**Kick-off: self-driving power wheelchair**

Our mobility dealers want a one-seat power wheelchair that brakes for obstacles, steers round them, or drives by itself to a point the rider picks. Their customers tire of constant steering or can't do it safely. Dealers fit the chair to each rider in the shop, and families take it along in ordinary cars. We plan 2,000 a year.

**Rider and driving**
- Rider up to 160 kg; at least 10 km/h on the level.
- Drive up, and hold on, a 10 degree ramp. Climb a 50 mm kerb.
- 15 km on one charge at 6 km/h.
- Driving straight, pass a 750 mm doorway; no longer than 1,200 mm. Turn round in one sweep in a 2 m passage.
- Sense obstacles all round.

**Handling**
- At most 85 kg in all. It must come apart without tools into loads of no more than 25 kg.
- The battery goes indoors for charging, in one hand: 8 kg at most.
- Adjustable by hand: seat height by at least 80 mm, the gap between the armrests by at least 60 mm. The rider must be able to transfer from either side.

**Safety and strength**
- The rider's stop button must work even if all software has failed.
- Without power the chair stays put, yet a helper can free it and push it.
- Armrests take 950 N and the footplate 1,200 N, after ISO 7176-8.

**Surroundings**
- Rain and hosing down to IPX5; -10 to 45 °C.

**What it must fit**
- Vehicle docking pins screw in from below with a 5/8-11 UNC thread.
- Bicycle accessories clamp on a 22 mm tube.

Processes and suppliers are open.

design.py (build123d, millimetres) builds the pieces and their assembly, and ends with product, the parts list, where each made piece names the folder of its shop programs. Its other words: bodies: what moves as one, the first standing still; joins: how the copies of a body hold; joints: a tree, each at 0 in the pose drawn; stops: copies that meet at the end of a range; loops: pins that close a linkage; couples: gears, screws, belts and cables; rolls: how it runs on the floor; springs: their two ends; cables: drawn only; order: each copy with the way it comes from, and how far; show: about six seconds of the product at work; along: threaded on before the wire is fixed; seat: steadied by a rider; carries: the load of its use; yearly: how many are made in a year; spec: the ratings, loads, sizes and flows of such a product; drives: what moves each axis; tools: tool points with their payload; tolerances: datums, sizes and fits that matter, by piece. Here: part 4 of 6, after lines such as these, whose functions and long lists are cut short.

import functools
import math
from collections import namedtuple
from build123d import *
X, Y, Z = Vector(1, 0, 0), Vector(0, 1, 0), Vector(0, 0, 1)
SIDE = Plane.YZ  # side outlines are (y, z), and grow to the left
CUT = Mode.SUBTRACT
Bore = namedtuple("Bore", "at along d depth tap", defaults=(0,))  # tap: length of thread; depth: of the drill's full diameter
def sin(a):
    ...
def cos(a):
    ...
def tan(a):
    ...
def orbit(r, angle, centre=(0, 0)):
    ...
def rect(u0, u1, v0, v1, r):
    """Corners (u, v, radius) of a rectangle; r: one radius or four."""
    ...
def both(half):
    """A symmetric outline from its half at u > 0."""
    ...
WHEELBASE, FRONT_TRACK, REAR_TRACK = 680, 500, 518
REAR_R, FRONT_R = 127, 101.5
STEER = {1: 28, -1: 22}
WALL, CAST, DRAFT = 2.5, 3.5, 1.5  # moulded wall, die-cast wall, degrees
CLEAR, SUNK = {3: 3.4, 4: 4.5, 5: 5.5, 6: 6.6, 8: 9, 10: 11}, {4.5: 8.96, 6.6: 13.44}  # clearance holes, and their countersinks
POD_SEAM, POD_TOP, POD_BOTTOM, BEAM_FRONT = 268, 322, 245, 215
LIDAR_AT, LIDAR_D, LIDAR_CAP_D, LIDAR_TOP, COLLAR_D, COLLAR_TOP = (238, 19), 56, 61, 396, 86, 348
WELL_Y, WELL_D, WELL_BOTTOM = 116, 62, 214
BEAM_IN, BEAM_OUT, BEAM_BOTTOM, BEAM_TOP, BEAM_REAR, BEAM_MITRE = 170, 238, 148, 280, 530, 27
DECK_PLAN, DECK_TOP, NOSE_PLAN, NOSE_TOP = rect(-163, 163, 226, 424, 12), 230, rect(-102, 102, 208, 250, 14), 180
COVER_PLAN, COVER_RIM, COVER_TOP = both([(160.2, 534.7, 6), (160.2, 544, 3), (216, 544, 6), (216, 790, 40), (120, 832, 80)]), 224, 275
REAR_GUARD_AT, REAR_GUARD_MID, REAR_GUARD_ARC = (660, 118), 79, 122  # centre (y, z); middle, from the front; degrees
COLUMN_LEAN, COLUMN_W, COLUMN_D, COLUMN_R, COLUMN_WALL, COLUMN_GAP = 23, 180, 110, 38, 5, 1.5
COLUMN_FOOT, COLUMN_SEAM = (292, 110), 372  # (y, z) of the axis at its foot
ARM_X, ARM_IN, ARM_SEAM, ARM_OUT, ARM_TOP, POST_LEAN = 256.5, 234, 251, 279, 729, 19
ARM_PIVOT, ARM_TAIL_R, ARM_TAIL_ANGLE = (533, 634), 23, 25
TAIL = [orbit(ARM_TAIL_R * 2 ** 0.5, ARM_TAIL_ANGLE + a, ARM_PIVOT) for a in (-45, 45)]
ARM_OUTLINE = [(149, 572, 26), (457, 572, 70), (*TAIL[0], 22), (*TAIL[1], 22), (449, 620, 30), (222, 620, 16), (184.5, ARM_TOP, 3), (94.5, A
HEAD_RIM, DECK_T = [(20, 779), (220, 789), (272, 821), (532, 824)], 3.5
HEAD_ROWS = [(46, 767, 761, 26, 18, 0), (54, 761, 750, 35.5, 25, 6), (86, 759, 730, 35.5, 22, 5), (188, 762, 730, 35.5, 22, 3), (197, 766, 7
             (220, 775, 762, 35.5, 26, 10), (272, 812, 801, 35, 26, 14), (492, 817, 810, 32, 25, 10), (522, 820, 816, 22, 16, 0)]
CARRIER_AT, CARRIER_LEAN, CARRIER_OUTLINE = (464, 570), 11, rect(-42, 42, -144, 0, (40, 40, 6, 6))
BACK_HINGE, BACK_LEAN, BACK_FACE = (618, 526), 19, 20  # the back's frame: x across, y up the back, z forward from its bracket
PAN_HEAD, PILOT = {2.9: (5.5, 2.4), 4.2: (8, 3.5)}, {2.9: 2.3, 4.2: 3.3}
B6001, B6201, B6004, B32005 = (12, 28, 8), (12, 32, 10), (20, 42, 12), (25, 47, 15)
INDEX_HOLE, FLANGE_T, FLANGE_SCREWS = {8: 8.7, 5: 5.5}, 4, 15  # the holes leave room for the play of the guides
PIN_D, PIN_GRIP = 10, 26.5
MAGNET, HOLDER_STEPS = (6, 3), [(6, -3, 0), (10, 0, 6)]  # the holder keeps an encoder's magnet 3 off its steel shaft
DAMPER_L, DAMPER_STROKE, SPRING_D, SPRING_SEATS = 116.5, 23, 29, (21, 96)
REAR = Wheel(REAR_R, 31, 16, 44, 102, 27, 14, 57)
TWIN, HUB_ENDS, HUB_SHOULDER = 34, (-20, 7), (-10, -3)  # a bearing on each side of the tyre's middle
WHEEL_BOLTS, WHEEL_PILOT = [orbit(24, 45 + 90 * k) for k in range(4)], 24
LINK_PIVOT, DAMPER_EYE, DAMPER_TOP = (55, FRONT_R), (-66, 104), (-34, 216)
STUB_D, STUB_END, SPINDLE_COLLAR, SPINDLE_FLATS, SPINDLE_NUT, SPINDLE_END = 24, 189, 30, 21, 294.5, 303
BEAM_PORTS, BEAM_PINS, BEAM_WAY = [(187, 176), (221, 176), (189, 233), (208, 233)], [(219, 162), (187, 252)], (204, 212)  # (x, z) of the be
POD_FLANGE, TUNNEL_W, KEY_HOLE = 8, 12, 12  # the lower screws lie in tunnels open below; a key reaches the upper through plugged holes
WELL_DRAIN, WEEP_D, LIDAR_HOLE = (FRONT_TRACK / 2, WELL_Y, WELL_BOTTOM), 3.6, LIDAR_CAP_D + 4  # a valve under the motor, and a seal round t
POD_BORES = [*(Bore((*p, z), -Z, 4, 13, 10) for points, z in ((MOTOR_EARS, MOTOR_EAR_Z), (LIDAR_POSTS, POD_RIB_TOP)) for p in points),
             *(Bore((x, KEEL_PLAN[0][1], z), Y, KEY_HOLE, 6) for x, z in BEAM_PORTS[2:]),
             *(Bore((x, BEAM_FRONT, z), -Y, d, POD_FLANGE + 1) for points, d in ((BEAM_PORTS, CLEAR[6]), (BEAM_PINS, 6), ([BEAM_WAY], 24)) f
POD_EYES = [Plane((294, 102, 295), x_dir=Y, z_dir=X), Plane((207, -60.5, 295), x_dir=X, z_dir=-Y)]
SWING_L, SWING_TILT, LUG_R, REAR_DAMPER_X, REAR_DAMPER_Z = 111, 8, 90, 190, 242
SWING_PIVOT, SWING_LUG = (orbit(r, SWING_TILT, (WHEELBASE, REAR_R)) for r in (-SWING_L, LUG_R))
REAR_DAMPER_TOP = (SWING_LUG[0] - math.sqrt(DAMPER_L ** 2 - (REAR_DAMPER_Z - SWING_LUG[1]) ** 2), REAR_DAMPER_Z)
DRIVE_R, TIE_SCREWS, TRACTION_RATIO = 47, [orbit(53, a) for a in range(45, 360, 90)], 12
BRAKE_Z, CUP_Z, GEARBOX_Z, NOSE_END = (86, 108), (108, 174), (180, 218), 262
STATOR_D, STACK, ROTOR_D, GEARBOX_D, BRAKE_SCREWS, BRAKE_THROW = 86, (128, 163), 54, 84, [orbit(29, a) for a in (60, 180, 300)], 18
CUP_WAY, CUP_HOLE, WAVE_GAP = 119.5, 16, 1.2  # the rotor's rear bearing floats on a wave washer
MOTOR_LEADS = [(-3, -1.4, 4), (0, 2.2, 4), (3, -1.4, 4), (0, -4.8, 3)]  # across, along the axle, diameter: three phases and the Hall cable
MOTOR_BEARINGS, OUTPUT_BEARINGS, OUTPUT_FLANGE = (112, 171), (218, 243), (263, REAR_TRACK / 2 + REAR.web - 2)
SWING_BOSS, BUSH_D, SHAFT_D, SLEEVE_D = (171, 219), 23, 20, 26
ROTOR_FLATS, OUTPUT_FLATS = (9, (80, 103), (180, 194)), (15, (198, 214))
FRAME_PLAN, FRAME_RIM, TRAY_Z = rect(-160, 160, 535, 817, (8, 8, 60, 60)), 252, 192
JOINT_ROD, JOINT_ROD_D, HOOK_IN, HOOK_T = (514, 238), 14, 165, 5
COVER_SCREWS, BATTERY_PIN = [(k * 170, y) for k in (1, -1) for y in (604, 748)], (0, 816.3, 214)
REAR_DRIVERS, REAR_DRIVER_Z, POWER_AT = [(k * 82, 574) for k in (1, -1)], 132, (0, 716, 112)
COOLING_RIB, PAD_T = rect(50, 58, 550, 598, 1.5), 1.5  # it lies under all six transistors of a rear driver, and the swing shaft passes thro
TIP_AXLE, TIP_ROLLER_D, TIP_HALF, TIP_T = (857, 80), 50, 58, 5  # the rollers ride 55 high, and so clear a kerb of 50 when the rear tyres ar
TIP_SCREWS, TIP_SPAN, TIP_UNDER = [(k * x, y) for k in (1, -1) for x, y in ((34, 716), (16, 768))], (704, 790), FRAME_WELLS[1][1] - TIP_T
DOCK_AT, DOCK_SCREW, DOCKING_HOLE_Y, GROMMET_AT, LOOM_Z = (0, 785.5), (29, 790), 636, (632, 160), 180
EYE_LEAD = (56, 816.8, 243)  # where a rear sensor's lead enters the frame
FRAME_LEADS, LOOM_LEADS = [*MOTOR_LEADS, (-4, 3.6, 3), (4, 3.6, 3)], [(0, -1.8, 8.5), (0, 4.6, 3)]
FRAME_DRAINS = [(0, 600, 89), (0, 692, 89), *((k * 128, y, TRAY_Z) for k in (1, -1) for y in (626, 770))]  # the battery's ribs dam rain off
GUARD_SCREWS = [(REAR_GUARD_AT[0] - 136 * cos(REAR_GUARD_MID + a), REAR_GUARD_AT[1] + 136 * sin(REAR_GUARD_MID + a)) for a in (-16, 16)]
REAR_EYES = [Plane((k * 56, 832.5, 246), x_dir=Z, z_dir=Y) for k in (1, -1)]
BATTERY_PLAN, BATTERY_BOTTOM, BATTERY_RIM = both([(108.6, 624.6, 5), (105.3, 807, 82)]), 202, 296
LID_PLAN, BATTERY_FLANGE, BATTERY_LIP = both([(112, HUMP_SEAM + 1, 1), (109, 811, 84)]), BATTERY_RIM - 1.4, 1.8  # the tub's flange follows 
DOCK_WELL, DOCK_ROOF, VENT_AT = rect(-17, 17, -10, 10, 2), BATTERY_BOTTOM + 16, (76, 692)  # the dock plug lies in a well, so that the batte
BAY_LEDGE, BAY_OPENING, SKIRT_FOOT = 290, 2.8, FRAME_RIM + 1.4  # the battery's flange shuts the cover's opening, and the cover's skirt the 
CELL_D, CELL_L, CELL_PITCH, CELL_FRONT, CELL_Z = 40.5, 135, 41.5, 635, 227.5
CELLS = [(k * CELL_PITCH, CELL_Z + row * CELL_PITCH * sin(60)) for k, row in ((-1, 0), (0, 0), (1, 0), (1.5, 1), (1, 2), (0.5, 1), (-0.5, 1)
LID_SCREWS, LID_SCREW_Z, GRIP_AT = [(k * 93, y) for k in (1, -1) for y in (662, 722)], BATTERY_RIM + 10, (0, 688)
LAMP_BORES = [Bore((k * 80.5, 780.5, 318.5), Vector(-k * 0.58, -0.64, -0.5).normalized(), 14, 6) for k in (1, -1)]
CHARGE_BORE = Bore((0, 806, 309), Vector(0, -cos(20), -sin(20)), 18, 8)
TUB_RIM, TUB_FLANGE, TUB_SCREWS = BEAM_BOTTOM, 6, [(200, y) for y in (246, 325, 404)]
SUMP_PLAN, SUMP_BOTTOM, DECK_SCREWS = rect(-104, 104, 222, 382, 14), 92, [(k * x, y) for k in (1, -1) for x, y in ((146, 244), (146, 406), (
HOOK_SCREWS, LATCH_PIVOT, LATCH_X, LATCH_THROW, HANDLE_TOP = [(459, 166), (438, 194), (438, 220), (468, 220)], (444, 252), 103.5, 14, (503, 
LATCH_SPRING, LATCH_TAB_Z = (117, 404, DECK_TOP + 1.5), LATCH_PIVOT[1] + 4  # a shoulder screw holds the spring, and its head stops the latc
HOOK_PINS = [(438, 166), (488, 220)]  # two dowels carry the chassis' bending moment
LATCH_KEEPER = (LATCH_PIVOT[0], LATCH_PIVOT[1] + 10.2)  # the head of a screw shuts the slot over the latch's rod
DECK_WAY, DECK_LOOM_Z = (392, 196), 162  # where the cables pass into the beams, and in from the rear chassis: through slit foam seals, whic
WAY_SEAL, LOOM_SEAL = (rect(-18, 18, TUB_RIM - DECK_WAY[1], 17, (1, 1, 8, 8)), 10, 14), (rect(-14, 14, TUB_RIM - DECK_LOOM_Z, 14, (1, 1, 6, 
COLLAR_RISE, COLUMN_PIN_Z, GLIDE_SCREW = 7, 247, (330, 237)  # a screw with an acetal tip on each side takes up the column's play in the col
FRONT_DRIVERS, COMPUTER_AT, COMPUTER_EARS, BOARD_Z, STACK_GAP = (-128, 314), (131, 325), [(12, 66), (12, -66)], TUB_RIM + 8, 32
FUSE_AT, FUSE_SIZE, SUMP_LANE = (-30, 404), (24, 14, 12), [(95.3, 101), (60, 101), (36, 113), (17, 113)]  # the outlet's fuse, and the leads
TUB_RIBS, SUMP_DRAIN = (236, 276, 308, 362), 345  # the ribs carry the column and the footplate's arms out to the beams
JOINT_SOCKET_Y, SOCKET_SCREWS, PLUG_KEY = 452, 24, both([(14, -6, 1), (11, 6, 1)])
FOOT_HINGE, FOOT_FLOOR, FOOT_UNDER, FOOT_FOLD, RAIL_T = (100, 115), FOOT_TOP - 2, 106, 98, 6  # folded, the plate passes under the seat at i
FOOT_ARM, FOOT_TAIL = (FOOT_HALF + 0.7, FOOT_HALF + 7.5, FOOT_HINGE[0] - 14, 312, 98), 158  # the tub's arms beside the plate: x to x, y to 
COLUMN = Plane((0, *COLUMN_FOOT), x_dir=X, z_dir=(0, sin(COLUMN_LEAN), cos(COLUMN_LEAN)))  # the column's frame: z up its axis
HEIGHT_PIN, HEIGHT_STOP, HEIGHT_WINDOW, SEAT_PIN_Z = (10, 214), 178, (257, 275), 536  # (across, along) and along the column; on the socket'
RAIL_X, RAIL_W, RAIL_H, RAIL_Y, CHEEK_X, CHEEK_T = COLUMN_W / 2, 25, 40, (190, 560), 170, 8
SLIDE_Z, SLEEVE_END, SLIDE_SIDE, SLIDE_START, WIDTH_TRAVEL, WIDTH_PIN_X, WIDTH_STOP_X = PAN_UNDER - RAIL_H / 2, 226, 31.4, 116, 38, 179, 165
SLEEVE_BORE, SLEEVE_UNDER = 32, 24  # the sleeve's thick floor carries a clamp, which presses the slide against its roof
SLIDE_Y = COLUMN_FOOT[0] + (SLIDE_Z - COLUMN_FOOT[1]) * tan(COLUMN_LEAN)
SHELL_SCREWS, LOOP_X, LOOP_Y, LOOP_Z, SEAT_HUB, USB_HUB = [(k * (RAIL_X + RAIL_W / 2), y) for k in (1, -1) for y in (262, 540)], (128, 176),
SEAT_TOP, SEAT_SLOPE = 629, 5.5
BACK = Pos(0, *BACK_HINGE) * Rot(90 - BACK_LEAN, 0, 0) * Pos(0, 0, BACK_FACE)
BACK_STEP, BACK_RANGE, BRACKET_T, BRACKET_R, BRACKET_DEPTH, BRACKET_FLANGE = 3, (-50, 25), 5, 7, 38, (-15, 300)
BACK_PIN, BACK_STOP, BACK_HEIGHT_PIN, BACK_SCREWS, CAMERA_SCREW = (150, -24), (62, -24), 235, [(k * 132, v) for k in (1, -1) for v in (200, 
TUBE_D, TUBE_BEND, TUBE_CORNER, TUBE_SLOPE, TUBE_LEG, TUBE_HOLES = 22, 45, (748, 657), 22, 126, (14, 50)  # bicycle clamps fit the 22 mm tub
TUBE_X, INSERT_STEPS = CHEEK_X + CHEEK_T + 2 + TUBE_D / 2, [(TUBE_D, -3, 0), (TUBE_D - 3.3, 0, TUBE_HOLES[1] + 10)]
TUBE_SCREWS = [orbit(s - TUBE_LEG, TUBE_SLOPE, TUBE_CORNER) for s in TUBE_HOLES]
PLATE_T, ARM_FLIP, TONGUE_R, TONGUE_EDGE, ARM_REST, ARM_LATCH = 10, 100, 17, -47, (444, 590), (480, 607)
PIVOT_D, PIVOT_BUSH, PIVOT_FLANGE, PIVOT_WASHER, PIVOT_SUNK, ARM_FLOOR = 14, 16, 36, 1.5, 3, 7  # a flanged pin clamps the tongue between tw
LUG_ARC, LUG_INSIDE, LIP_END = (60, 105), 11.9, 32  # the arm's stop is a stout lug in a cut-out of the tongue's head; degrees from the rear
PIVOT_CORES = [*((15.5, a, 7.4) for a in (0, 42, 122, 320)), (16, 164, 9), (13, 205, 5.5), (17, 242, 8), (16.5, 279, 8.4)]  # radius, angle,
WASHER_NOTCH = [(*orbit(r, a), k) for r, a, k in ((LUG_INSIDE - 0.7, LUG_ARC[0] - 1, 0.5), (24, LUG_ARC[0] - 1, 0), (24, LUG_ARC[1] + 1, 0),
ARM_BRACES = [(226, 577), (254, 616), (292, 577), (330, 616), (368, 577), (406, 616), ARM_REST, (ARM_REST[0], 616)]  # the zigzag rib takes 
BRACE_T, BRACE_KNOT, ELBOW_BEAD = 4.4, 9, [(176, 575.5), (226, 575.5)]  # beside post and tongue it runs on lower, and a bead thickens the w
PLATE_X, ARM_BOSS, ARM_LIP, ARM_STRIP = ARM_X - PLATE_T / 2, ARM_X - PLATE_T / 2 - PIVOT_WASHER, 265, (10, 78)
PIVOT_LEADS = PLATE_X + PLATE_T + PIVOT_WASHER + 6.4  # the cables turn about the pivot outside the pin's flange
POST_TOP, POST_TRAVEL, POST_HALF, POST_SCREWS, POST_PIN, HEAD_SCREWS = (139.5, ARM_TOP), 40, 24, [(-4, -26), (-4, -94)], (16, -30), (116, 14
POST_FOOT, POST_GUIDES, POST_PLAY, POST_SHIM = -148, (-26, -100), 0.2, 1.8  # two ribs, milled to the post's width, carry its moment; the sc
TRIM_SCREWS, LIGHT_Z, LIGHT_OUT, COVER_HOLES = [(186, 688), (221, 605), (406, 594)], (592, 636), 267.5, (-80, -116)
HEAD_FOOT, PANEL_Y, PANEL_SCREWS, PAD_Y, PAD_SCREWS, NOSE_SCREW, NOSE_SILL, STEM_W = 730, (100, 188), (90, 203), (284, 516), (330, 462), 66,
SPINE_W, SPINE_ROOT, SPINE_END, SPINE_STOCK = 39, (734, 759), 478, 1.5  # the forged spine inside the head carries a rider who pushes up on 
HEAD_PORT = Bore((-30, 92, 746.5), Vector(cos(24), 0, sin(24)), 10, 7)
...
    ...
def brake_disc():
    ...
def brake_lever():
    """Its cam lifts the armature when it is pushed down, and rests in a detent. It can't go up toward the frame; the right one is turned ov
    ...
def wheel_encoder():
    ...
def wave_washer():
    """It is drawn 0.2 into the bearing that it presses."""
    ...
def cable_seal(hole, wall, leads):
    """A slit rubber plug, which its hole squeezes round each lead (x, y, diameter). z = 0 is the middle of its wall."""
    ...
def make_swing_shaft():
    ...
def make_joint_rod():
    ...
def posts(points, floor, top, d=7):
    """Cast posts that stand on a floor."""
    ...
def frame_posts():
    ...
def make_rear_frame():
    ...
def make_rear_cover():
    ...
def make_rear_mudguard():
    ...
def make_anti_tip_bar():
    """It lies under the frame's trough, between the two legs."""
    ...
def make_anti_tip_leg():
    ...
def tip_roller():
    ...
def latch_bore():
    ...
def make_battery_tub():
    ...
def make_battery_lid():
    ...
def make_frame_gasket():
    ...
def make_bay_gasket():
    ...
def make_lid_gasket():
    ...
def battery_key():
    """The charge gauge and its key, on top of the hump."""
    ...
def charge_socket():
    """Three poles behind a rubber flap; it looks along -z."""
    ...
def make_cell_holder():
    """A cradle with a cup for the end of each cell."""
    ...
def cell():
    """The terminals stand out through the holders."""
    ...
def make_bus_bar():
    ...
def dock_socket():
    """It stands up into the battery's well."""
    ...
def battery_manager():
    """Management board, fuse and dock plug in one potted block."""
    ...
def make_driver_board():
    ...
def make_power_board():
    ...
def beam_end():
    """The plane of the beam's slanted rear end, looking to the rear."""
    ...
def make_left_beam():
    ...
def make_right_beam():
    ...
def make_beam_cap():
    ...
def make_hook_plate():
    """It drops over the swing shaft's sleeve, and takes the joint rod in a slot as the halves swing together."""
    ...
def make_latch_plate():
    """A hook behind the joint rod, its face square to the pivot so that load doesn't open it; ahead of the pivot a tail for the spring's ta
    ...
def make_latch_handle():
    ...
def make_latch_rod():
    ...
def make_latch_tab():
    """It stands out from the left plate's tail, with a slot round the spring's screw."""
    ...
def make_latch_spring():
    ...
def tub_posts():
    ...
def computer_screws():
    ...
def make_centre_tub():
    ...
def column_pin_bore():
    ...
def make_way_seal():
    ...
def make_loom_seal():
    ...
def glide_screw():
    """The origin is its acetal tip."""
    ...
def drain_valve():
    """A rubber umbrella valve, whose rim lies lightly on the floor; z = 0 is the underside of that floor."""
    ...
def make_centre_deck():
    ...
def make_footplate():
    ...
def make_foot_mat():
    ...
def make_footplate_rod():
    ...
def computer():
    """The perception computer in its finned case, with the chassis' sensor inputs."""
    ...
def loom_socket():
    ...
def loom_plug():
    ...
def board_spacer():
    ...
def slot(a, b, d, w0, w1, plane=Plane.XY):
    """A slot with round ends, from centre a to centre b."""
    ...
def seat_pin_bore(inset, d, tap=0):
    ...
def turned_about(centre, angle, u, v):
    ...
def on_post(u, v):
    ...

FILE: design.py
def on_carrier(u, v):
    return turned_about(CARRIER_AT, CARRIER_LEAN, u, v)


def sector(inside, outside, first, last):
    """Part of a ring about the arm's pivot, between two angles."""
    arcs = [Edge.make_three_point_arc(*(orbit(r, a, ARM_PIVOT) for a in (first, (first + last) / 2, last))) for r in (inside, outside)]
    return Face(Wire([*arcs, *(Edge.make_line(arcs[0] @ t, arcs[1] @ t) for t in (0, 1))]))


def tongue_bores():
    return [Bore((*p, PLATE_T), -Z, d, PLATE_T) for p, d in [(ARM_PIVOT, PIVOT_BUSH), (ARM_LATCH, INDEX_HOLE[5]), *((on_carrier(0, v), CLEAR[3]) for v in COVER_HOLES)]]


def make_arm_tongue():
    """Its head carries the arm's pivot, its shoulder the arm's weight; its tail is a foot when the seat is set down."""
    (y, z), r, ledge = ARM_REST, TONGUE_R, ARM_REST[1] - 7
    head = [(*turned_about(ARM_PIVOT, TONGUE_EDGE, r, r), r - 0.2), (*orbit(r / cos(38.5), TONGUE_EDGE + 128.5, ARM_PIVOT), r - 0.2)]
    with BuildPart() as piece:
        with BuildSketch():
            add(outline([(*on_carrier(-20, -130), 16), (*on_carrier(20, -130), 16), (*on_carrier(28, -30), 30), (*turned_about(ARM_PIVOT, TONGUE_EDGE, r, -72), 8), *head,
                         (ARM_LATCH[0] - 12, ARM_LATCH[1] + 11, 8), (y + 13, ledge, 3), (y - 9, ledge, 2), (*on_carrier(-28, -30), 30)]))
            add(sector(LUG_INSIDE - 0.6, 30, LUG_ARC[0] - ARM_FLIP, LUG_ARC[1] + 4), mode=CUT)
            with Locations((SLIDE_Y, SLIDE_Z)):
                Circle(8, mode=CUT)
        extrude(amount=PLATE_T, dir=Z)
        add(drilled(tongue_bores()), mode=CUT)
    return piece.part


def pivot_pin_steps():
    """z runs inward from the flange. The pin ends short of the end washer, so that the screw sets the clamp."""
    return [(PIVOT_FLANGE, -4, 0), (PIVOT_D - 0.03, 0, PLATE_X + PLATE_T + PIVOT_WASHER - ARM_IN - PIVOT_SUNK - 0.6)]


def pivot_pin_bores():
    return [Bore((0, 0, pivot_pin_steps()[-1][2]), -Z, 6, 16, 14)]


def make_pivot_pin():
    with BuildPart() as piece:
        add(solid_shaft(pivot_pin_steps()))
        add(drilled(pivot_pin_bores()), mode=CUT)
    return piece.part


def make_pivot_washer():
    with BuildPart() as piece:
        with BuildSketch():
            Circle(PIVOT_FLANGE / 2)
            Circle(PIVOT_D / 2 + 0.15, mode=CUT)
            add(outline(WASHER_NOTCH), mode=CUT)
        extrude(amount=PIVOT_WASHER, dir=Z)
    return piece.part


def end_washer():
    """For a countersunk M6."""
    return turned([(CLEAR[6] / 2, 0), (12.5, 0), (12.5, 2.5), (11, 4), (SUNK[6.6] / 2, 4), (CLEAR[6] / 2, 4 - (SUNK[6.6] - CLEAR[6]) / 2)])


def cover_notch(depth):
    """For the tongue, in the top of a carrier's cover."""
    return tub(rect(-33, 33, -8, 8, 0), -math.copysign(1, depth), depth)


def make_outer_carrier_cover():
    with BuildPart() as piece:
        add(carrier_outside())
        add(carrier_outside(WALL), mode=CUT)
        add([post & carrier_outside(WALL * 0.6) for post in posts([(0, v) for v in COVER_HOLES], 30, PLATE_T / 2, 5.6)])
        add([rod((0, v, 4), Z, PILOT[2.9], 22.4, 0.5) for v in COVER_HOLES] + [cover_notch(LIGHT_OUT - ARM_X)], mode=CUT)
    return piece.part


def carrier_inside(inset=0):
    return tub(CARRIER_OUTLINE, 0, -23, 10, inset, keep=(2,))


def carrier_wells(inset=0):
    return [rod((0, v, -25), Z, 8 + 2 * inset, 25 - PLATE_T / 2 - 2 + inset, 2) for v in COVER_HOLES]


def make_inner_carrier_cover():
    middle = (SLIDE_Z - CARRIER_AT[1]) * cos(CARRIER_LEAN) - (SLIDE_Y - CARRIER_AT[0]) * sin(CARRIER_LEAN)
    with BuildPart() as piece:
        add(carrier_inside())
        add(carrier_inside(WALL), mode=CUT)
        add([well & block(-50, 50, -150, 0, -22, 0) for well in carrier_wells(2)])
        add([*carrier_wells(), *(rod((0, v, -9), Z, 3.2, 5) for v in COVER_HOLES), cover_notch(-PLATE_T / 2 - 0.5), slab(rect(-19.5, 19.5, middle - 19.5, middle + 19.5, 3), -25, -15)], mode=CUT)
    return piece.part


def arm_bores():
    deep, post = ARM_BOSS - ARM_IN, PLATE_X - ARM_IN
    return [Bore((ARM_BOSS, *ARM_PIVOT), -X, PIVOT_D, deep), Bore((ARM_BOSS, *ARM_LATCH), -X, 8, deep, deep), Bore((PLATE_X, *on_post(*POST_PIN)), -X, 8, post, post),
            *(Bore((PLATE_X, *on_post(*p)), -X, 6, 14.5, 12.5) for p in POST_SCREWS)]


def arm_wells(inset=0):
    return [rod((ARM_IN - 2, *p), X, 7.4 + 2 * inset, ARM_SEAM - ARM_IN - 0.5 + inset, 2) for p in TRIM_SCREWS]


def pivot_seat():
    """The tail's end is filled up to the inner washer, and the stop's lug stands on it against the wall."""
    seat = [(*turned_about(ARM_PIVOT, ARM_TAIL_ANGLE, u, v), 0) for u, v, _ in rect(-PIVOT_FLANGE / 2 - 1, 30, -30, 30, 0)]
    ends = [Pos(x, 0, 0) * SIDE.location * sector(LUG_INSIDE + less, ARM_TAIL_R - 2 - less, LUG_ARC[0] + 3 * less, LUG_ARC[1] - 3 * less) for x, less in ((ARM_BOSS - 0.5, 0), (PLATE_X + PLATE_T + PIVOT_WASHER - 0.3, 0.18))]
    return [tub(seat, ARM_IN + CAST / 2, ARM_BOSS, plane=SIDE) & arm_inside(CAST / 3), Solid.make_loft([end.outer_wire() for end in ends], True)]


def pivot_recess(grow=0):
    """The end washer lies in it."""
    return rod((ARM_IN + PIVOT_SUNK + grow, *ARM_PIVOT), -X, 25.6 + 2 * grow, PIVOT_SUNK + 1 + grow, -3)


def lip_zone(grow=0):
    """Along the top of the forearm and up the back of the upright the casting's wall runs on past the seam, in place of the trim's."""
    zone = [(*on_post(34.5, -118), 0), (226, 612, 0), (244, 606, 0), (455, 606, 0), (*ARM_PIVOT, 0), (*orbit(60, LIP_END, ARM_PIVOT), 0), (560, 750, 0), (*on_post(34.5, 10), 0)]
    return tub(shrunk(zone, -grow), ARM_SEAM - 1, ARM_LIP + grow, plane=SIDE, draft=1)


def tail_strip():
    """The raised oval on top of the tail."""
    (a, b), (y, z, _) = ARM_STRIP, ARM_OUTLINE[4]
    slope = Pos(0, y, z) * Rot(math.degrees(math.atan2(TAIL[1][1] - z, TAIL[1][0] - y)), 0, 0)
    half = rect(a, b, -2, 1.4, 0.8)
    return [slope * hull([(ARM_SEAM, half, 0), (ARM_SEAM + k * 7, [(u - 5 * math.copysign(1, u - a - 1), v - 0.3 * math.copysign(1, v), r) for u, v, r in half], 0)], 0, SIDE) for k in (1, -1)]


@functools.cache
def arm_casting():
    floor, root, top = ARM_IN + CAST / 2, ARM_IN + ARM_FLOOR - 1, PLATE_X + PLATE_T
    low_braces = [ELBOW_BEAD, (on_post(POST_HALF / 2, POST_GUIDES[1]), ARM_BRACES[0]), (ARM_REST, ARM_LATCH), (ARM_LATCH, ARM_PIVOT)]
    with BuildPart() as piece:
        add([arm_inside(), arm_outside() & lip_zone(), *tail_strip()])
        add([arm_inside(CAST) & block(ARM_IN + ARM_FLOOR, 300, 0, 600, 0, 800), tub(shrunk(ARM_OUTLINE, CAST - 0.3), ARM_LIP + 1, ARM_SEAM - 2, plane=SIDE, draft=1.2)], mode=CUT)
        add(tub(rect(442.3, 445.7, 560, 640, 0), floor, ARM_SEAM - 3, plane=SIDE) & arm_inside(CAST / 2))
        add([rib(a, b, BRACE_T, floor, top - 1, SIDE) for a, b in zip(ARM_BRACES, ARM_BRACES[1:])] + [rib(a, b, BRACE_T, root, ARM_BOSS - 0.5, SIDE) for a, b in low_braces])
        add([rod((top - 0.5, *p), -X, BRACE_KNOT, top - 0.5 - root, -1) & tub(shrunk(ARM_OUTLINE, WALL + 0.1), floor, top, plane=SIDE, draft=1) for p in ARM_BRACES])
        for v in POST_GUIDES:
            add([rib(on_post(-36.5, v), on_post(40.5, v), 7.6, floor, top, SIDE), rib(on_post(-40.5, v), on_post(0, v), 7, floor + 0.5, ARM_SEAM - 1, SIDE)])
        add([rod((b.at[0] + (b.at[0] > ARM_BOSS), *b.at[1:]), -X, b.d + 6.5, b.at[0] - floor, -1.5) for b in arm_bores() if b.tap] + pivot_seat() + [rod((top, *ARM_REST), -X, 13.5, top - floor, -1.4)])
        add([well & block(floor, 300, 0, 600, 0, 800) for well in arm_wells(2.5)])
        add([*arm_wells(), *(rod((ARM_SEAM - 4, *p), X, 3.3, 5) for p in TRIM_SCREWS), rod((top + 1, *ARM_REST), -X, 7, 24, 2)], mode=CUT)
        add([rod((b.at[0] + 2, *b.at[1:]), -X, b.d - (1.6 if b.tap else 0.8), 14.5 + 2 * (not b.tap), 1.5) for b in arm_bores()], mode=CUT)
        add([pivot_recess(), *(rod((ARM_BOSS + 0.5, *orbit(r, a, ARM_PIVOT)), -X, d, 11, 2) for r, a, d in PIVOT_CORES), rod((top + 2, *orbit(16.8, sum(LUG_ARC) / 2, ARM_PIVOT)), -X, 6, 24, 1.5)], mode=CUT)
        add([post_notch(ARM_LIP + 1, ARM_IN + ARM_FLOOR + 1), post_way(-1.2, 1.2, 2)], mode=CUT)
    return piece.part


def post_way(grow=0, lift=0, draft=0):
    """The channel through the guide ribs."""
    half = POST_HALF + POST_PLAY + grow
    corners = [(*on_post(u, v), 0) for u, v, _ in rect(-half, half, POST_GUIDES[1] - 16, POST_GUIDES[0] + 12, 0)]
    return tub(corners, PLATE_X + PLATE_T + 1, PLATE_X + lift, plane=SIDE, draft=draft) if draft else slab(corners, PLATE_X, PLATE_X + PLATE_T + 1, SIDE)


def make_left_arm():
    with BuildPart() as piece:
        add(arm_casting())
        add([post_way(), *drilled(arm_bores())], mode=CUT)
    return piece.part


def make_right_arm():
    return right_hand(make_left_arm())


def post_notch(rim, floor):
    """The mouth that the post and its cable come out of."""
    return tub(rect(POST_TOP[0] - 37, POST_TOP[0] + 39, ARM_TOP - 6, ARM_TOP + 6, 0), rim, floor, plane=SIDE)


def light_notch(grow=0):
    return tub(rect(110, 158, LIGHT_Z[0] - grow, LIGHT_Z[1] + grow, 0), ARM_SEAM - 1, LIGHT_OUT + grow, plane=SIDE)


def trim_notches():
    """For the tongue's swing, the casting's lip, the post and the headlight."""
    y = ARM_REST[0] - 18
    swing = [(y, 560, 0), (600, 560, 0), (*orbit(70, LIP_END + 3, ARM_PIVOT), 0), (*ARM_PIVOT, 0), (y, 592, 0)]
    return [tub(swing, ARM_SEAM - 1, PIVOT_LEADS + 3, plane=SIDE), lip_zone(0.2), post_notch(ARM_SEAM - 1, ARM_X + HEAD_WAY[0] + 4), light_notch(0.05)]


@functools.cache
def make_left_arm_trim():
    with BuildPart() as piece:
        add(arm_outside())
        add(arm_outside(WALL), mode=CUT)
        add([rod((ARM_SEAM, *p), X, 5.6, 30, -1) & arm_outside(WALL * 0.6) for p in TRIM_SCREWS])
        add([rod((ARM_SEAM - 1, *p), X, PILOT[2.9], 30, 0.5) & arm_outside(WALL * 0.8) for p in TRIM_SCREWS], mode=CUT)
        add(trim_notches(), mode=CUT)
    return piece.part

def make_right_arm_trim():
    return right_hand(make_left_arm_trim())


def headlight():
    with BuildPart() as piece:
        add(arm_outside())
        add(arm_outside(5), mode=CUT)
        add(light_notch(), mode=Mode.INTERSECT)
    return piece.part


def arm_post_bores():
    holes = [Bore((*on_post(POST_PIN[0], POST_PIN[1] - POST_TRAVEL * k / 2), PLATE_T), -Z, INDEX_HOLE[5], PLATE_T) for k in range(3)]
    return holes + [Bore((y, HEAD_FOOT, PLATE_T / 2), -Y, 6, 15, 13) for y in HEAD_SCREWS]


def make_arm_post():
    (u, high), (_, low), half = *POST_SCREWS, POST_HALF
    y0, y1 = HEAD_SCREWS[0] - 11, HEAD_SCREWS[-1] + 8
    with BuildPart() as piece:
        with BuildSketch():
            add(outline([(*on_post(-half, POST_FOOT), 3), (*on_post(half, POST_FOOT), 3), (*on_post(half, -20), 2), (y1 + 1.5, HEAD_FOOT - 9, 2), (y1, HEAD_FOOT, 1), (y0, HEAD_FOOT, 1),
                         (y0 + 3, HEAD_FOOT - 17, 4), (*on_post(-half, -18), 4)]))
            add(slot(on_post(u, high - 0.5), on_post(u, low - POST_TRAVEL + 0.5), 9, 0, 1).faces().sort_by(Axis.Z)[0], mode=CUT)
        extrude(amount=PLATE_T, dir=Z)
        add(drilled(arm_post_bores()), mode=CUT)
    return piece.part


def on_head(y, lift=0):
    """The plane of the head's rim, or one above it."""
    slope = head_rim(y + 0.5) - head_rim(y - 0.5)
    return Plane((0, y, head_rim(y) + lift), x_dir=X, z_dir=(0, -slope, 1))


def head_posts():
    """(y, top) of the posts for the nose piece and the deck's front."""
    return [(NOSE_SCREW, NOSE_SILL), (PANEL_SCREWS[0], head_rim(PANEL_SCREWS[0]) + 1)]


def deck_screws(places):
    return [Pos(0, y, head_rim(y) + DECK_T + 1.2 * (y in PANEL_SCREWS)) for y in places]


def nose_notch():
    return tub(rect(-STEM_W / 2 - 0.6, STEM_W / 2 + 0.6, 40, 58, 0), 785, NOSE_SILL, draft=1)


@functools.cache
def make_arm_head():
    """Built about x = 0. Its floor is clamped between the post and the spine."""
    with BuildPart() as piece:
        add(head_bottom())
        add(head_bottom(3), mode=CUT)
        add([rod((0, y, top), -Z, 8, 60, -1) & head_bottom(1.5) for y, top in head_posts()])
        add(tub(rect(-17.5, 17.5, HEAD_SCREWS[0] - 10, HEAD_SCREWS[-1] + 12, 3), HEAD_FOOT + 2, SPINE_ROOT[0]))
        add(under_rim(), mode=Mode.INTERSECT)
        add([rod((0, y, top + 1), -Z, 3.6, 13, 1) for y, top in head_posts()] + [rod((0, y, HEAD_FOOT - 1), Z, CLEAR[6], 6, -1) for y in HEAD_SCREWS], mode=CUT)
        add([*(rod((k * HEAD_WAY[0], HEAD_WAY[1], HEAD_FOOT - 1), Z, 11, 6, -1) for k in (1, -1)), nose_notch()], mode=CUT)
    return piece.part


def make_joystick_head():
    """The same casting, drilled for the outlet."""
    with BuildPart() as piece:
        add(make_arm_head())
        add(drilled([HEAD_PORT]), mode=CUT)
    return piece.part


def potted_case(length, width, height):
    return slab(rect(-length / 2, length / 2, -width / 2, width / 2, 2), 0, height)


def outlet():
    """It looks along -z."""
    with BuildPart() as piece:
        add(rod((0, 0, 1), Z, HEAD_PORT.d - 0.1, 12))
        add(slab(rect(-4.2, 4.2, -1.3, 1.3, 1.2), 0, 7), mode=CUT)
    return piece.part


@functools.cache
def arm_spine_forging():
    """Its back follows the head's rim, and its belly clears the head's floor."""
    low, high, y0 = SPINE_ROOT[0] - SPINE_STOCK, SPINE_ROOT[1] + SPINE_STOCK, HEAD_SCREWS[0] - 12
    back = [(SPINE_END, head_rim(SPINE_END), 1), *((y, z, 30) for y, z in HEAD_RIM[2:0:-1]), (PANEL_Y[1] + 2, head_rim(PANEL_Y[1] + 2), 2)]
    corners = [(y0, low, 3), (181, low, 4), (191.5, 752.5, 8), (218.5, 766.3, 10), (270.5, 804.6, 16), (SPINE_END, 813.4, 2), *back, (PANEL_Y[1] - 1, 773, 4), (HEAD_SCREWS[-1] + 10, high, 8), (y0, high, 3)]
    with BuildPart() as piece:
        add([tub(corners, 0, k * SPINE_W / 2, 2, 0, SIDE, draft=2) for k in (1, -1)])
    return piece.part


def spine_bores():
    low, high = SPINE_ROOT
    return [*(Bore((0, y, low), Z, CLEAR[6], high - low) for y in HEAD_SCREWS), *(Bore((k * HEAD_WAY[0], HEAD_WAY[1], low), Z, 10, high - low + 2) for k in (1, -1)),
            Bore((0, PANEL_SCREWS[1], head_rim(PANEL_SCREWS[1])), -Z, 4, 12, 9.5), *(Bore((0, y, head_rim(y)), -Z, 4, t, t) for y, t in zip(PAD_SCREWS, (15, 11)))]


def make_arm_spine():
    with BuildPart() as piece:
        add(arm_spine_forging())
        add([block(-25, 25, 100, 190, SPINE_ROOT[0] - 5, SPINE_ROOT[0]), slot((0, HEAD_SCREWS[0]), (0, HEAD_SCREWS[-1]), 12, SPINE_ROOT[1], SPINE_ROOT[1] + 6)], mode=CUT)
        add(drilled(spine_bores()), mode=CUT)
    return piece.part


def make_arm_deck():
    with BuildPart() as piece:
        add(head_top())
        add([under_rim(), slab(rect(-20, 20, *PANEL_Y, 6), 770, 810), *(rod((0, y, 770), Z, 4.6, 70) for y in PANEL_SCREWS + PAD_SCREWS)], mode=CUT)
    return piece.part


def make_arm_pad():
    """Built on the deck, about its own middle."""
    half, middle = (PAD_Y[1] - PAD_Y[0]) / 2, sum(PAD_Y) / 2
    with BuildPart() as piece:
        add(tub(both([(32.5, -half, 10), (29.5, half - 24, 40), (19, half, 10)]), 0, 7, 4, draft=10))
        add([rod((0, y - middle, -1), Z, 10, 5, 5) for y in PAD_SCREWS], mode=CUT)
    return piece.part


def panel(keys):
    """A control panel for the deck's opening, built on the deck under the joystick's axis."""
    y0, y1 = (y - JOYSTICK_Y for y in PANEL_Y)
    with BuildPart() as piece:
        add([tub(rect(-27, 27, y0 - 18, y1 + 21, 10), 0, 2, 1), slab(rect(-18, 18, y0 + 2.5, y1 - 2.5, 6), -14, 0)])
        add([rod((*p, 2), Z, 13, 1.5, 15) for p in keys])
        seat = on_head(JOYSTICK_Y, DECK_T).location.inverse()
        add([seat * rod((0, y, head_rim(y) + DECK_T + z), Z, d, 5) for y in PANEL_SCREWS for d, z in ((4.8, -1), (8.6, 1.2))], mode=CUT)
    return piece.part


def keypad():
    return panel([(x, y) for x in (-11, 11) for y in (-54, -26, 2)])


def joystick_panel():
    with BuildPart() as piece:
        gaiter = [(0, 2), (18, 2), (21, 4.5, 1), (15, 7, 0.8), (20, 9.5, 1), (14, 12), (0, 12)]
        add([panel([(x, y) for x in (-11, 11) for y in (-62, -40)]), spun(gaiter)])
        Sphere(8.05, mode=CUT)
        add(rod((0, 0, 0), Z, 7.4, 13, -JOYSTICK_TILT), mode=CUT)
    return piece.part


def joystick_knob():
    with BuildPart() as piece:
        Sphere(8)
        add(spun([(0, 0), (3.5, 0), (3.5, 15), (12, 15.5), (19, 17.5, 1), (14, 20, 0.8), (16, 22), (25, 23, 3), (25, 43, 6), (0, 44)]))
        with PolarLocations(34, 6):
            add(rod((0, 0, 21), Z, 24, 25), mode=CUT)  # hollows for the fingers
    return piece.part


def on_screen(s, depth):
    """(y, z) of a point so far down the screen's slope and so deep under its face."""
    return turned_about(SCREEN_AT, -SCREEN_TILT, s, -depth)


def stem_outline():
    nose = HEAD_ROWS[0][0]
    return [(nose - 0.5, NOSE_SILL - 10, 7), (nose - 0.5, NOSE_SILL, 0), (NOSE_SCREW + 7, NOSE_SILL, 1), (NOSE_SCREW + 7, NOSE_SILL + 5, 1), (nose + 9, NOSE_SILL + 5, 1), (nose + 9, NOSE_SILL + 11.5, 1), (nose - 2, NOSE_SILL + 11.5, 1),
            (*on_screen(SCREEN_SCREWS[1] + 5, SCREEN_DEEP), 0), (*on_screen(SCREEN_SCREWS[0] - 8, SCREEN_DEEP), 0), (12, 802, 8), (12, 772, 8), (27, NOSE_SILL - 3, 3), (29, NOSE_SILL - 10, 7)]


def stem_bores():
    """x and y are the chair's y and z."""
    down = Vector(*on_screen(0, 1)) - Vector(*on_screen(0, 0))
    return [Bore((NOSE_SCREW, NOSE_SILL + 5, 0), -Y, 4.5, 5), *[Bore((*on_screen(s, SCREEN_DEEP), 0), down, 3, 9, 7) for s in SCREEN_SCREWS],
            Bore((HEAD_ROWS[0][0] + 9, STEM_WAY_Z, SCREEN_WAY[0]), -X, 5, 29), Bore(Vector(*on_screen(SCREEN_WAY[1], SCREEN_DEEP), SCREEN_WAY[0]) + Y * 4, -Y, 7, 37), Bore((12, 786, 0), X, 14, 16)]


def stem_section():
    """The knuckle at its foot is rigid, and the screen stands at one angle"""
    with BuildSketch() as section:
        add(outline(stem_outline()))
        with Locations(STEM_KNUCKLE):
            Circle(2.5, mode=CUT)
    return section.sketch.face()


def make_screen_stem():
    with BuildPart() as piece:
        extrude(stem_section(), amount=STEM_W / 2, both=True)
        add(drilled(stem_bores()), mode=CUT)
    return piece.part


def screen_form(inset=0):
    w, h = (s / 2 for s in SCREEN_SIZE)
    return tub(rect(-w, w, -h, h, 7), 0, -SCREEN_DEEP, 5, inset, draft=6)


def make_screen_case():
    with BuildPart() as piece:
        add(screen_form())
        add(screen_form(2), mode=CUT)
        add([rod((x, s, -SCREEN_DEEP - 1), Z, d, 4) for x, s, d in [*((0, s, CLEAR[3]) for s in SCREEN_SCREWS), (*SCREEN_WAY, 8)]], mode=CUT)
    return piece.part


def display():
    w, h = (s / 2 for s in SCREEN_SIZE)
    with BuildPart() as piece:
        add([slab(rect(-w + 0.5, w - 0.5, -h + 0.5, h - 0.5, 6.5), 0, 1), slab(rect(-w + 5, w - 5, -h + 5, h - 5, 3), -4.5, 0)])
    return piece.part


def nose_sensor():
    nose = HEAD_ROWS[0][0]
    with BuildPart() as piece:
        add([block(-STEM_W / 2, STEM_W / 2, nose - 0.5, nose + 9, NOSE_SILL, NOSE_SILL + 11.5), block(-8, 8, nose + 9, NOSE_SCREW + 7, NOSE_SILL, NOSE_SILL + 5)])
        add(rod((0, NOSE_SCREW, NOSE_SILL), Z, 4.5, 5), mode=CUT)
    return piece.part


# Places. Copies run from the left side to the right.
SIDES, HERE, FLAT = (1, -1), Location(), Location(SIDE)
ACROSS, OVER = Rot(0, 90, 0), Rot(180, 0, 0)


def side(k, point):
    return (k * point[0], *point[1:])


def sided(points):
    return [side(k, p) for k in SIDES for p in points]


def within(frames, *places):
    return [frame * place for frame in frames for place in places]


def stacked(frames, *heights):
    return within(frames, *(Pos(0, 0, z) for z in heights))


def heads(points, z, up=Z):
    """Upright screws, with the faces under their heads at one height."""
    return [seated((*p, z), up) for p in points]


def across(x, points, way=1):
    """Things that stand on a face at x, on both sides, and look outward (or inward)."""
    return [seated((k * x, *p), X * k * way) for k in SIDES for p in points]


def plates(x, thickness):
    """A side outline on both sides, x being its inner face."""
    return [Pos(x, 0, 0) * FLAT, Pos(-x - thickness, 0, 0) * FLAT]


def clipped(frames, at):
    """E-clips in the grooves 0.1 past both ends of a shaft that lies along z."""
    return within(frames, Pos(0, 0, at + 0.125), OVER * Pos(0, 0, at + 0.125))


def copies(piece, places):
    return [place * piece for place in places]


AXES = [Pos(k * FRONT_TRACK / 2, 0, 0) for k in SIDES]
CORNERS = [axis * Rot(0, 0, STEER[k]) for k, axis in zip(SIDES, AXES)]
WELLS = within(AXES, Pos(0, WELL_Y, 0))
FRONT_AXLES = within(CORNERS, Pos(0, 0, FRONT_R) * ACROSS)
FRONT_HUBS = within(FRONT_AXLES, *(half * Pos(0, 0, TWIN) * Rot(0, 0, 90) for half in (HERE, OVER)))
UNITS = [Location(Plane((0, WHEELBASE, REAR_R), x_dir=(0, cos(SWING_TILT), sin(SWING_TILT)), z_dir=X * k)) for k in SIDES]
REAR_HUBS = stacked(UNITS, REAR_TRACK / 2)
HOLDERS = within(UNITS, Pos(0, 0, ROTOR_FLATS[1][0]) * OVER) + stacked(CORNERS, SPINDLE_END)
CUP_SEALS = within(UNITS, Location(Plane((3.3 - DRIVE_R, 0, CUP_WAY), x_dir=-Y, z_dir=-X)))
FRONT_STRUTS = within(CORNERS, strut(DAMPER_EYE, DAMPER_TOP))
REAR_STRUTS = [Pos(k * REAR_DAMPER_X, 0, 0) * strut(REAR_DAMPER_TOP, SWING_LUG) for k in SIDES]
LINK_PINS = within(CORNERS, *(Pos(PIN_GRIP / 2, *p) * ACROSS for p in (LINK_PIVOT, DAMPER_EYE, DAMPER_TOP)))
LUG_PINS = within(UNITS, Pos(LUG_R, 0, REAR_DAMPER_X + PIN_GRIP / 2))
PIN_CLIP = Pos(0, 0, -PIN_GRIP - 1.125)
LIDARS = [Pos(*side(k, LIDAR_AT)) * Rot(0, 0, 90 - 90 * k) for k in SIDES]
EYES = [Location(Plane(side(k, tuple(p.origin)), x_dir=side(k, tuple(p.x_dir)), z_dir=side(k, tuple(p.z_dir)))) for k in SIDES for p in POD_EYES] + [p.location for p in REAR_EYES]
SWING_AXIS, FOOT_AXIS, BACK_AXIS = (Pos(0, *p) * ACROSS for p in (SWING_PIVOT, FOOT_HINGE, BACK_HINGE))
SOCKETS = [Pos(0, JOINT_SOCKET_Y, TUB_RIM), Pos(0, COLUMN_FOOT[0], SUMP_BOTTOM + 9)]
DRIVERS = [Pos(*p, REAR_DRIVER_Z) * Rot(0, 0, 90 + 90 * k) for k, p in zip(SIDES, REAR_DRIVERS)] + [Pos(*FRONT_DRIVERS, BOARD_Z + z) * Rot(0, 0, 90) for z in (0, STACK_GAP)]
POWER, HUB = Pos(*POWER_AT) * Rot(0, 0, 90), Pos(*SEAT_HUB) * Rot(0, 180, 0)
BUS_BARS = [Pos((a[0] + b[0]) / 2, CELL_FRONT + (CELL_L + 1) * (i % 2), (a[1] + b[1]) / 2) * Rot(90, 0, 0) * Rot(0, 0, math.degrees(math.atan2(b[1] - a[1], b[0] - a[0]))) for i, (a, b) in enumerate(zip(CELLS, CELLS[1:]))]
SLIDES = [Location(Plane((0, SLIDE_Y, SLIDE_Z), x_dir=Y * k, z_dir=X * k)) for k in SIDES]
CARRIERS = [Pos(k * ARM_X, *CARRIER_AT) * Rot(CARRIER_LEAN, 0, 0) * FLAT * Rot(0, 90 - 90 * k, 0) for k in SIDES]
ARM_SCREWS = [on_post(*p) for p in POST_SCREWS]
HEADS = [Pos(k * ARM_X, 0, 0) for k in SIDES]
CONVERTER = HEADS[1] * Location(Plane(CONVERTER_AT, x_dir=Y, z_dir=(-cos(CONVERTER_LEAN), 0, sin(CONVERTER_LEAN))))
PANELS = within(HEADS, on_head(JOYSTICK_Y, DECK_T).location)
SCREEN = HEADS[1] * Pos(0, *SCREEN_AT) * Rot(-SCREEN_TILT, 0, 0)
HEIGHT_LOCK, TUBE_WAY = COLUMN.location * Location(Plane((-COLUMN_W / 2, *HEIGHT_PIN), x_dir=Y, z_dir=-X)), Vector(0, cos(TUBE_SLOPE), sin(TUBE_SLOPE))
FLANGE_X = CHEEK_X - 0.5 - BRACKET_T
BELTS = [Location(Plane((k * (TUBE_X + TUBE_D / 2), *TUBE_SCREWS[0]), x_dir=(0, -cos(SEAT_SLOPE), sin(SEAT_SLOPE)), z_dir=X * k)) for k in SIDES]

# Index plungers: size, length of thread, length of stem, knob, and for each copy its lock, the body that carries it and its place
SIDE_NAMES = dict(zip(SIDES, ("left", "right")))
LOCKS = {
    "Module": ("large", 8, 4, "paddle", [("battery lock", "chassis", Location(Plane(BATTERY_PIN, x_dir=Z, z_dir=Y))), ("column lock", "chassis", seated(column_pin_bore().at, X))]),
    "Height": ("flanged", COLUMN_WALL, FLANGE_T + 7, "disc", [("height lock", "chassis", HEIGHT_LOCK)]),
    "Seat": ("large", COLUMN_WALL, 4, "paddle", [("seat lock", "seat", COLUMN.location * Location(Plane(seat_pin_bore(0, 12).at, x_dir=Z, z_dir=Y)))]),
    "Width": ("clamping", SLEEVE_UNDER - SLIDE_SIDE / 2, 42, "star", [(f"{s} width lock", f"{s} width clamp", seated((k * WIDTH_PIN_X, SLIDE_Y, SLIDE_Z - SLEEVE_UNDER), -Z)) for k, s in SIDE_NAMES.items()]),
    "Arm": ("small", ARM_BOSS - ARM_IN + 1, 10, "paddle", [(f"{s} arm latch", f"{s} arm", Location(Plane((k * ARM_IN, *ARM_LATCH), x_dir=Z, z_dir=X * -k))) for k, s in SIDE_NAMES.items()]),
    "Post": ("small", PLATE_X - ARM_IN - 0.5, 7, "button", [(f"{s} arm height lock", f"{s} arm", seated((k * ARM_IN, *on_post(*POST_PIN)), X * -k)) for k, s in SIDE_NAMES.items()]),
    "Back": ("small", BRACKET_T, 9, "mushroom", [*((f"{s} back angle lock", "back bracket", BACK * seated((k * FLANGE_X, *BACK_PIN), X * -k)) for k, s in SIDE_NAMES.items()),
                                                 ("back height lock", "back bracket", BACK * seated((0, BACK_HEIGHT_PIN, -BRACKET_T), -Z))]),
}


def plungers(kind, pins=False):
    size, wall, stem, grip, locks = LOCKS[kind]
    return copies(plunger_pin(size, wall, stem, grip) if pins else plunger_body(size, wall), [place for _, _, place in locks])


def sunk_in(bores):
    """Countersunk screws in the column's walls."""
    return [COLUMN.location * seated(b.at, -b.along) for b in bores]


def pod_screws():
    """The lower stand on the tunnels' ends, the upper on the keel's drafted wall."""
    return [seated((x, BEAM_FRONT - (POD_FLANGE + 0.1 if z < BEAM_WAY[1] else 4.15 + (POD_SEAM - z) * 0.022), z), -Y) for x, z in sided(BEAM_PORTS)]


def key_holes(k):
    return [b._replace(at=Vector(side(k, b.at))) for b in POD_BORES if b.d == KEY_HOLE]


def disc_screws(hubs, w):
    return within(hubs, *(Pos(k * w.dish, 0, w.half - 4) for k in SIDES))


def board_screws():
    return [*(s for points, _, top in frame_posts() for s in heads(points, top + 1.6)), *heads(tub_posts(), BOARD_Z + STACK_GAP + 1.6)]


if __name__ == "__main__":
    assembly = Compound(children=[
        # Rear chassis
        make_rear_frame(),  # Rear frame-1
        Pos(0, *JOINT_ROD) * ACROSS * make_joint_rod(),  # Joint rod-1
        SWING_AXIS * make_swing_shaft(),  # Swing shaft-1
        *copies(ring(SHAFT_D, SLEEVE_D, 0, SWING_BOSS[0] - 155.1), across(155, [SWING_PIVOT])),  # Shaft sleeve
        *copies(circlip(), clipped([SWING_AXIS], SWING_BOSS[1])),  # Swing shaft clip
        make_rear_cover(),  # Rear cover-1
        Pos(0, 0, FRAME_RIM) * make_frame_gasket(),  # Frame gasket-1
        Pos(0, 0, BAY_LEDGE) * make_bay_gasket(),  # Bay gasket-1
        *copies(tapping_screw(4.2, 16), heads(COVER_SCREWS, FRAME_RIM - 4, -Z)),  # Cover screw
        *copies(make_rear_mudguard(), [Pos(0, *REAR_GUARD_AT) * Rot(90 - REAR_GUARD_MID, 0, 0) * Rot(0, 0, 90 - 90 * k) for k in SIDES]),  # Rear mudguard
        *copies(socket_screw(5, 16, True), across(220.4, GUARD_SCREWS)),  # Rear mudguard screw
        *copies(ring(5.2, 14, 0, 2.5), across(215.4, GUARD_SCREWS)),  # Rubber washer
        *copies(nut(5, 8, 4.7, 1.5), [seated((k * (213.34 - (z - COVER_RIM) * tan(DRAFT)), y, z), X * -k) for k in SIDES for y, z in GUARD_SCREWS]),  # Mudguard nut
        Pos(0, 0, TIP_UNDER) * make_anti_tip_bar(),  # Anti-tip bar-1
        *copies(make_anti_tip_leg(), plates(TIP_HALF - TIP_T, TIP_T)),  # Anti-tip leg
        *copies(socket_screw(6, 16, True), heads(TIP_SCREWS, TIP_UNDER, -Z)),  # Anti-tip screw
        *copies(tip_roller(), across(TIP_HALF, [TIP_AXLE])),  # Anti-tip roller
        *copies(shoulder_screw(10, 16, 8, 13), across(TIP_HALF, [TIP_AXLE])),  # Roller axle
        *copies(nut(8, 13, 6.8), across(TIP_HALF - TIP_T, [TIP_AXLE], -1)),  # Roller nut
        *copies(cable_seal(18, CAST, FRAME_LEADS), [Location(Plane((k * 47.5, *GROMMET_AT), x_dir=Y * k, z_dir=X * k)) for k in SIDES]),  # Grommet
        Pos(0, 541.2, LOOM_Z) * Rot(90, 0, 0) * cable_seal(18, CAST, LOOM_LEADS),  # Loom grommet-1
        *copies(cable_seal(8, CAST, [(0, 0, 3)]), [seated(Vector(p) - Y * CAST / 2, Y) for p in sided([EYE_LEAD])]),  # Sensor cable seal
        Pos(*DOCK_AT) * dock_socket(),  # Dock socket-1
        *copies(socket_screw(4, 10, True), heads(sided([DOCK_SCREW]), TRAY_Z + CAST + 2)),  # Dock screw
        *copies(make_driver_board(), DRIVERS),  # Driver board
        *copies(block(-3.5, 3.5, -23, 23, 0, PAD_T + 0.5), heads(sided([((COOLING_RIB[0][0] + COOLING_RIB[2][0]) / 2, REAR_DRIVERS[0][1])]), REAR_DRIVER_Z - PAD_T)),  # Thermal pad
        POWER * make_power_board(),  # Power board-1
        *copies(socket_screw(3, 8, True), board_screws()),  # Board screw
        # Traction units and rear wheels
        *copies(make_swing_arm(), UNITS),  # Swing arm
        *copies(ring(SHAFT_D + 0.02, BUSH_D, 0, 20), within(UNITS, Pos(-SWING_L, 0, SWING_BOSS[0]), Pos(-SWING_L, 0, SWING_BOSS[1] - 20))),  # Swing bush
        *copies(outer_ring(B6004), stacked(UNITS, *OUTPUT_BEARINGS)),  # Output bearing outer ring
        *copies(inner_ring(B6004), stacked(UNITS, *OUTPUT_BEARINGS)),  # Output bearing inner ring
        *copies(lip_seal(25, B6004[1], 7), stacked(UNITS, NOSE_END - 7)),  # Output seal
        *copies(make_output_shaft(), UNITS),  # Output shaft
        *copies(circlip(), stacked(UNITS, OUTPUT_BEARINGS[0] - 1.325)),  # Output clip
        *copies(reducer_case(), UNITS),  # Reducer case
        *copies(reducer_sun(), UNITS),  # Reducer sun
        *copies(reducer_carrier(), UNITS),  # Reducer carrier
        *copies(make_rotor_shaft(), UNITS),  # Rotor shaft
        *copies(ring(16, ROTOR_D, *STACK), UNITS),  # Traction rotor
        *copies(stator(), UNITS),  # Traction stator
        *copies(outer_ring(B6001), stacked(UNITS, *MOTOR_BEARINGS)),  # Rotor bearing outer ring
        *copies(inner_ring(B6001), stacked(UNITS, *MOTOR_BEARINGS)),  # Rotor bearing inner ring
        *copies(wave_washer(), stacked(UNITS, MOTOR_BEARINGS[0] - WAVE_GAP)),  # Wave washer
        *copies(make_motor_cup(), UNITS),  # Motor cup
        *copies(cable_seal(CUP_HOLE, 4.6, MOTOR_LEADS), CUP_SEALS),  # Motor cable seal
        *copies(socket_screw(5, 20), within(UNITS, *heads(TIE_SCREWS, CUP_Z[1] - 6, -Z))),  # Tie screw
        *copies(brake_body(), UNITS),  # Brake body
        *copies(brake_disc(), UNITS),  # Brake disc
        *copies(brake_lever(), [UNITS[0], UNITS[1] * Pos(0, 0, 2 * BRAKE_Z[0] - 4) * OVER]),  # Brake release lever
        *copies(socket_screw(4, 16), within(UNITS, *heads(BRAKE_SCREWS, BRAKE_Z[0] + 14, -Z))),  # Brake screw
        *copies(wheel_encoder(), UNITS),  # Wheel encoder
        *copies(make_magnet_holder(), HOLDERS),  # Magnet holder
        *copies(rod((0, 0, 0), Z, *MAGNET), stacked(HOLDERS, HOLDER_STEPS[-1][2] - MAGNET[1])),  # Encoder magnet
        *copies(make_rear_rim(), REAR_HUBS),  # Rear rim
        *copies(make_rear_tyre(), REAR_HUBS),  # Rear tyre
        *copies(socket_screw(8, 12, True), within(REAR_HUBS, *heads(WHEEL_BOLTS, REAR.web + 2.5))),  # Wheel bolt
        *copies(make_rear_disc(), REAR_HUBS),  # Rear disc
        *copies(tapping_screw(2.9, 9.5), disc_screws(REAR_HUBS, REAR)),  # Rear disc screw

        # Suspension, front then rear
        *copies(damper_body(), FRONT_STRUTS + REAR_STRUTS),  # Damper body
        *copies(damper_rod(), FRONT_STRUTS + REAR_STRUTS),  # Damper rod
        *copies(damper_clevis(), FRONT_STRUTS + REAR_STRUTS),  # Damper clevis
        *copies(make_front_spring(), stacked(FRONT_STRUTS, SPRING_SEATS[0])),  # Front spring
        *copies(make_rear_spring(), stacked(REAR_STRUTS, SPRING_SEATS[0])),  # Rear spring
        *copies(shoulder_screw(10, 16, 8, 13), across(181.8, [REAR_DAMPER_TOP])),  # Damper screw
        *copies(clevis_pin(), LINK_PINS),  # Link pin
        *copies(e_clip(8), within(LINK_PINS, PIN_CLIP)),  # Link pin clip
        *copies(clevis_pin(), LUG_PINS),  # Lug pin
        *copies(e_clip(8), within(LUG_PINS, PIN_CLIP * Rot(0, 0, 180))),  # Lug pin clip
        # Battery
        make_battery_tub(),  # Battery tub-1
        make_battery_lid(),  # Battery lid-1
        Pos(0, 0, BATTERY_FLANGE) * make_lid_gasket(),  # Lid gasket-1
        *copies(ring(4.2, 8, 0, 1), heads(LID_SCREWS, LID_SCREW_Z - WALL, -Z)),  # Lid screw seal
        *copies(tapping_screw(4.2, 16), heads(LID_SCREWS, LID_SCREW_Z - WALL - 0.8, -Z)),  # Lid screw
        Pos(*VENT_AT, BATTERY_BOTTOM + WALL) * rod((0, 0, 0), Z, 12, 0.4),  # Battery vent-1
        *copies(make_cell_holder(), [Location(Plane((0, CELL_FRONT + CELL_L * (k < 0), 0), x_dir=X * -k, z_dir=Y * k)) for k in SIDES]),  # Cell holder
        *copies(cell(), [seated((x, CELL_FRONT, z), Y) for x, z in CELLS]),  # Cell
        *copies(make_bus_bar(), BUS_BARS),  # Bus bar
        Pos(*DOCK_AT) * battery_manager(),  # Battery manager-1
        battery_key(),  # Charge gauge-1
        *copies(rod((0, 0, 0), Z, 13.9, 6), [seated(b.at, b.along) for b in LAMP_BORES]),  # Tail lamp
        seated(latch_bore().at, -Y) * turned([(5.2, -1.7), (8, -1.7), (8, -0.2), (5.95, -0.2), (5.95, 7.3), (0, 7.3), (0, 5.8), (4.4, 5.8), (4.4, -0.9)]),  # Latch bush-1
        seated(CHARGE_BORE.at, CHARGE_BORE.along) * charge_socket(),  # Charge socket-1
        # Front chassis
        make_centre_tub(),  # Centre tub-1
        make_centre_deck(),  # Centre deck-1
        *copies(socket_screw(4, 16), heads(DECK_SCREWS, TUB_RIM - TUB_FLANGE, -Z)),  # Deck screw
        *copies(glide_screw(), across(COLUMN_W / 2 + 0.1, [GLIDE_SCREW])),  # Glide screw
        *copies(make_way_seal(), [Pos(x, *DECK_WAY) * FLAT for x in (BEAM_IN - WAY_SEAL[1], -BEAM_IN)]),  # Way seal
        Pos(0, DECK_PLAN[2][1] + 2, DECK_LOOM_Z) * Rot(90, 0, 0) * make_loom_seal(),  # Loom seal-1
        *copies(drain_valve(), [Pos(*p) for p in [*FRAME_DRAINS, (0, SUMP_DRAIN, SUMP_BOTTOM), *sided([WELL_DRAIN])]]),  # Drain valve
        Pos(0, BEAM_REAR, 0) * Rot(90, 0, 0) * make_left_beam(),  # Left beam-1
        Pos(0, BEAM_REAR, 0) * Rot(90, 0, 0) * make_right_beam(),  # Right beam-1
        *copies(socket_screw(6, 16, True), heads(sided(TUB_SCREWS), TUB_RIM - TUB_FLANGE, -Z)),  # Tub screw
        *copies(make_beam_cap(), [beam_end().location * Pos(0, 0, 2) * Rot(0, 180, 0), beam_end().location]),  # Beam cap
        *copies(make_hook_plate(), plates(HOOK_IN, HOOK_T)),  # Hook plate
        *copies(socket_screw(8, 14, True), across(HOOK_IN, HOOK_SCREWS, -1)),  # Hook screw
        *copies(dowel(8, 14), across(HOOK_IN, HOOK_PINS)),  # Hook dowel
        *copies(socket_screw(6, 10), across(BEAM_IN, [LATCH_KEEPER], -1)),  # Keeper screw
        Pos(0, *LATCH_PIVOT) * ACROSS * make_latch_rod(),  # Latch rod-1
        *copies(make_latch_plate(), plates(LATCH_X - 2.5, 5)),  # Latch plate
        make_latch_handle(),  # Latch handle-1
        Pos(0, 0, LATCH_TAB_Z) * make_latch_tab(),  # Latch tab-1
        Pos(LATCH_SPRING) * make_latch_spring(),  # Latch spring-1
        Pos(LATCH_SPRING) * shoulder_screw(8, 30, 6, 11),  # Latch stop screw-1
        *copies(board_spacer(), heads(tub_posts(), BOARD_Z + 1.6)),  # Board spacer
        Pos(*COMPUTER_AT, TUB_RIM) * computer(),  # Computer-1
        *copies(socket_screw(4, 8, True), heads(computer_screws(), TUB_RIM + 3)),  # Computer screw
        *copies(loom_socket(), SOCKETS),  # Loom socket
        *copies(socket_screw(4, 8, True), within(SOCKETS, *heads(sided([(SOCKET_SCREWS, 0)]), 3))),  # Socket screw
        *copies(loom_plug(), SOCKETS),  # Loom plug
        Pos(*FUSE_AT, TUB_RIM) * potted_case(*FUSE_SIZE),  # Fuse holder-1
        make_footplate(),  # Footplate-1
        Pos(0, 0, FOOT_FLOOR) * make_foot_mat(),  # Foot mat-1
        FOOT_AXIS * make_footplate_rod(),  # Footplate rod-1
        *copies(e_clip(8), clipped([FOOT_AXIS], FOOT_ARM[1])),  # Footplate clip
        # Pods
        make_left_pod_base(),  # Left pod base-1
        make_right_pod_base(),  # Right pod base-1
        *copies(socket_screw(6, 20), pod_screws()),  # Pod screw
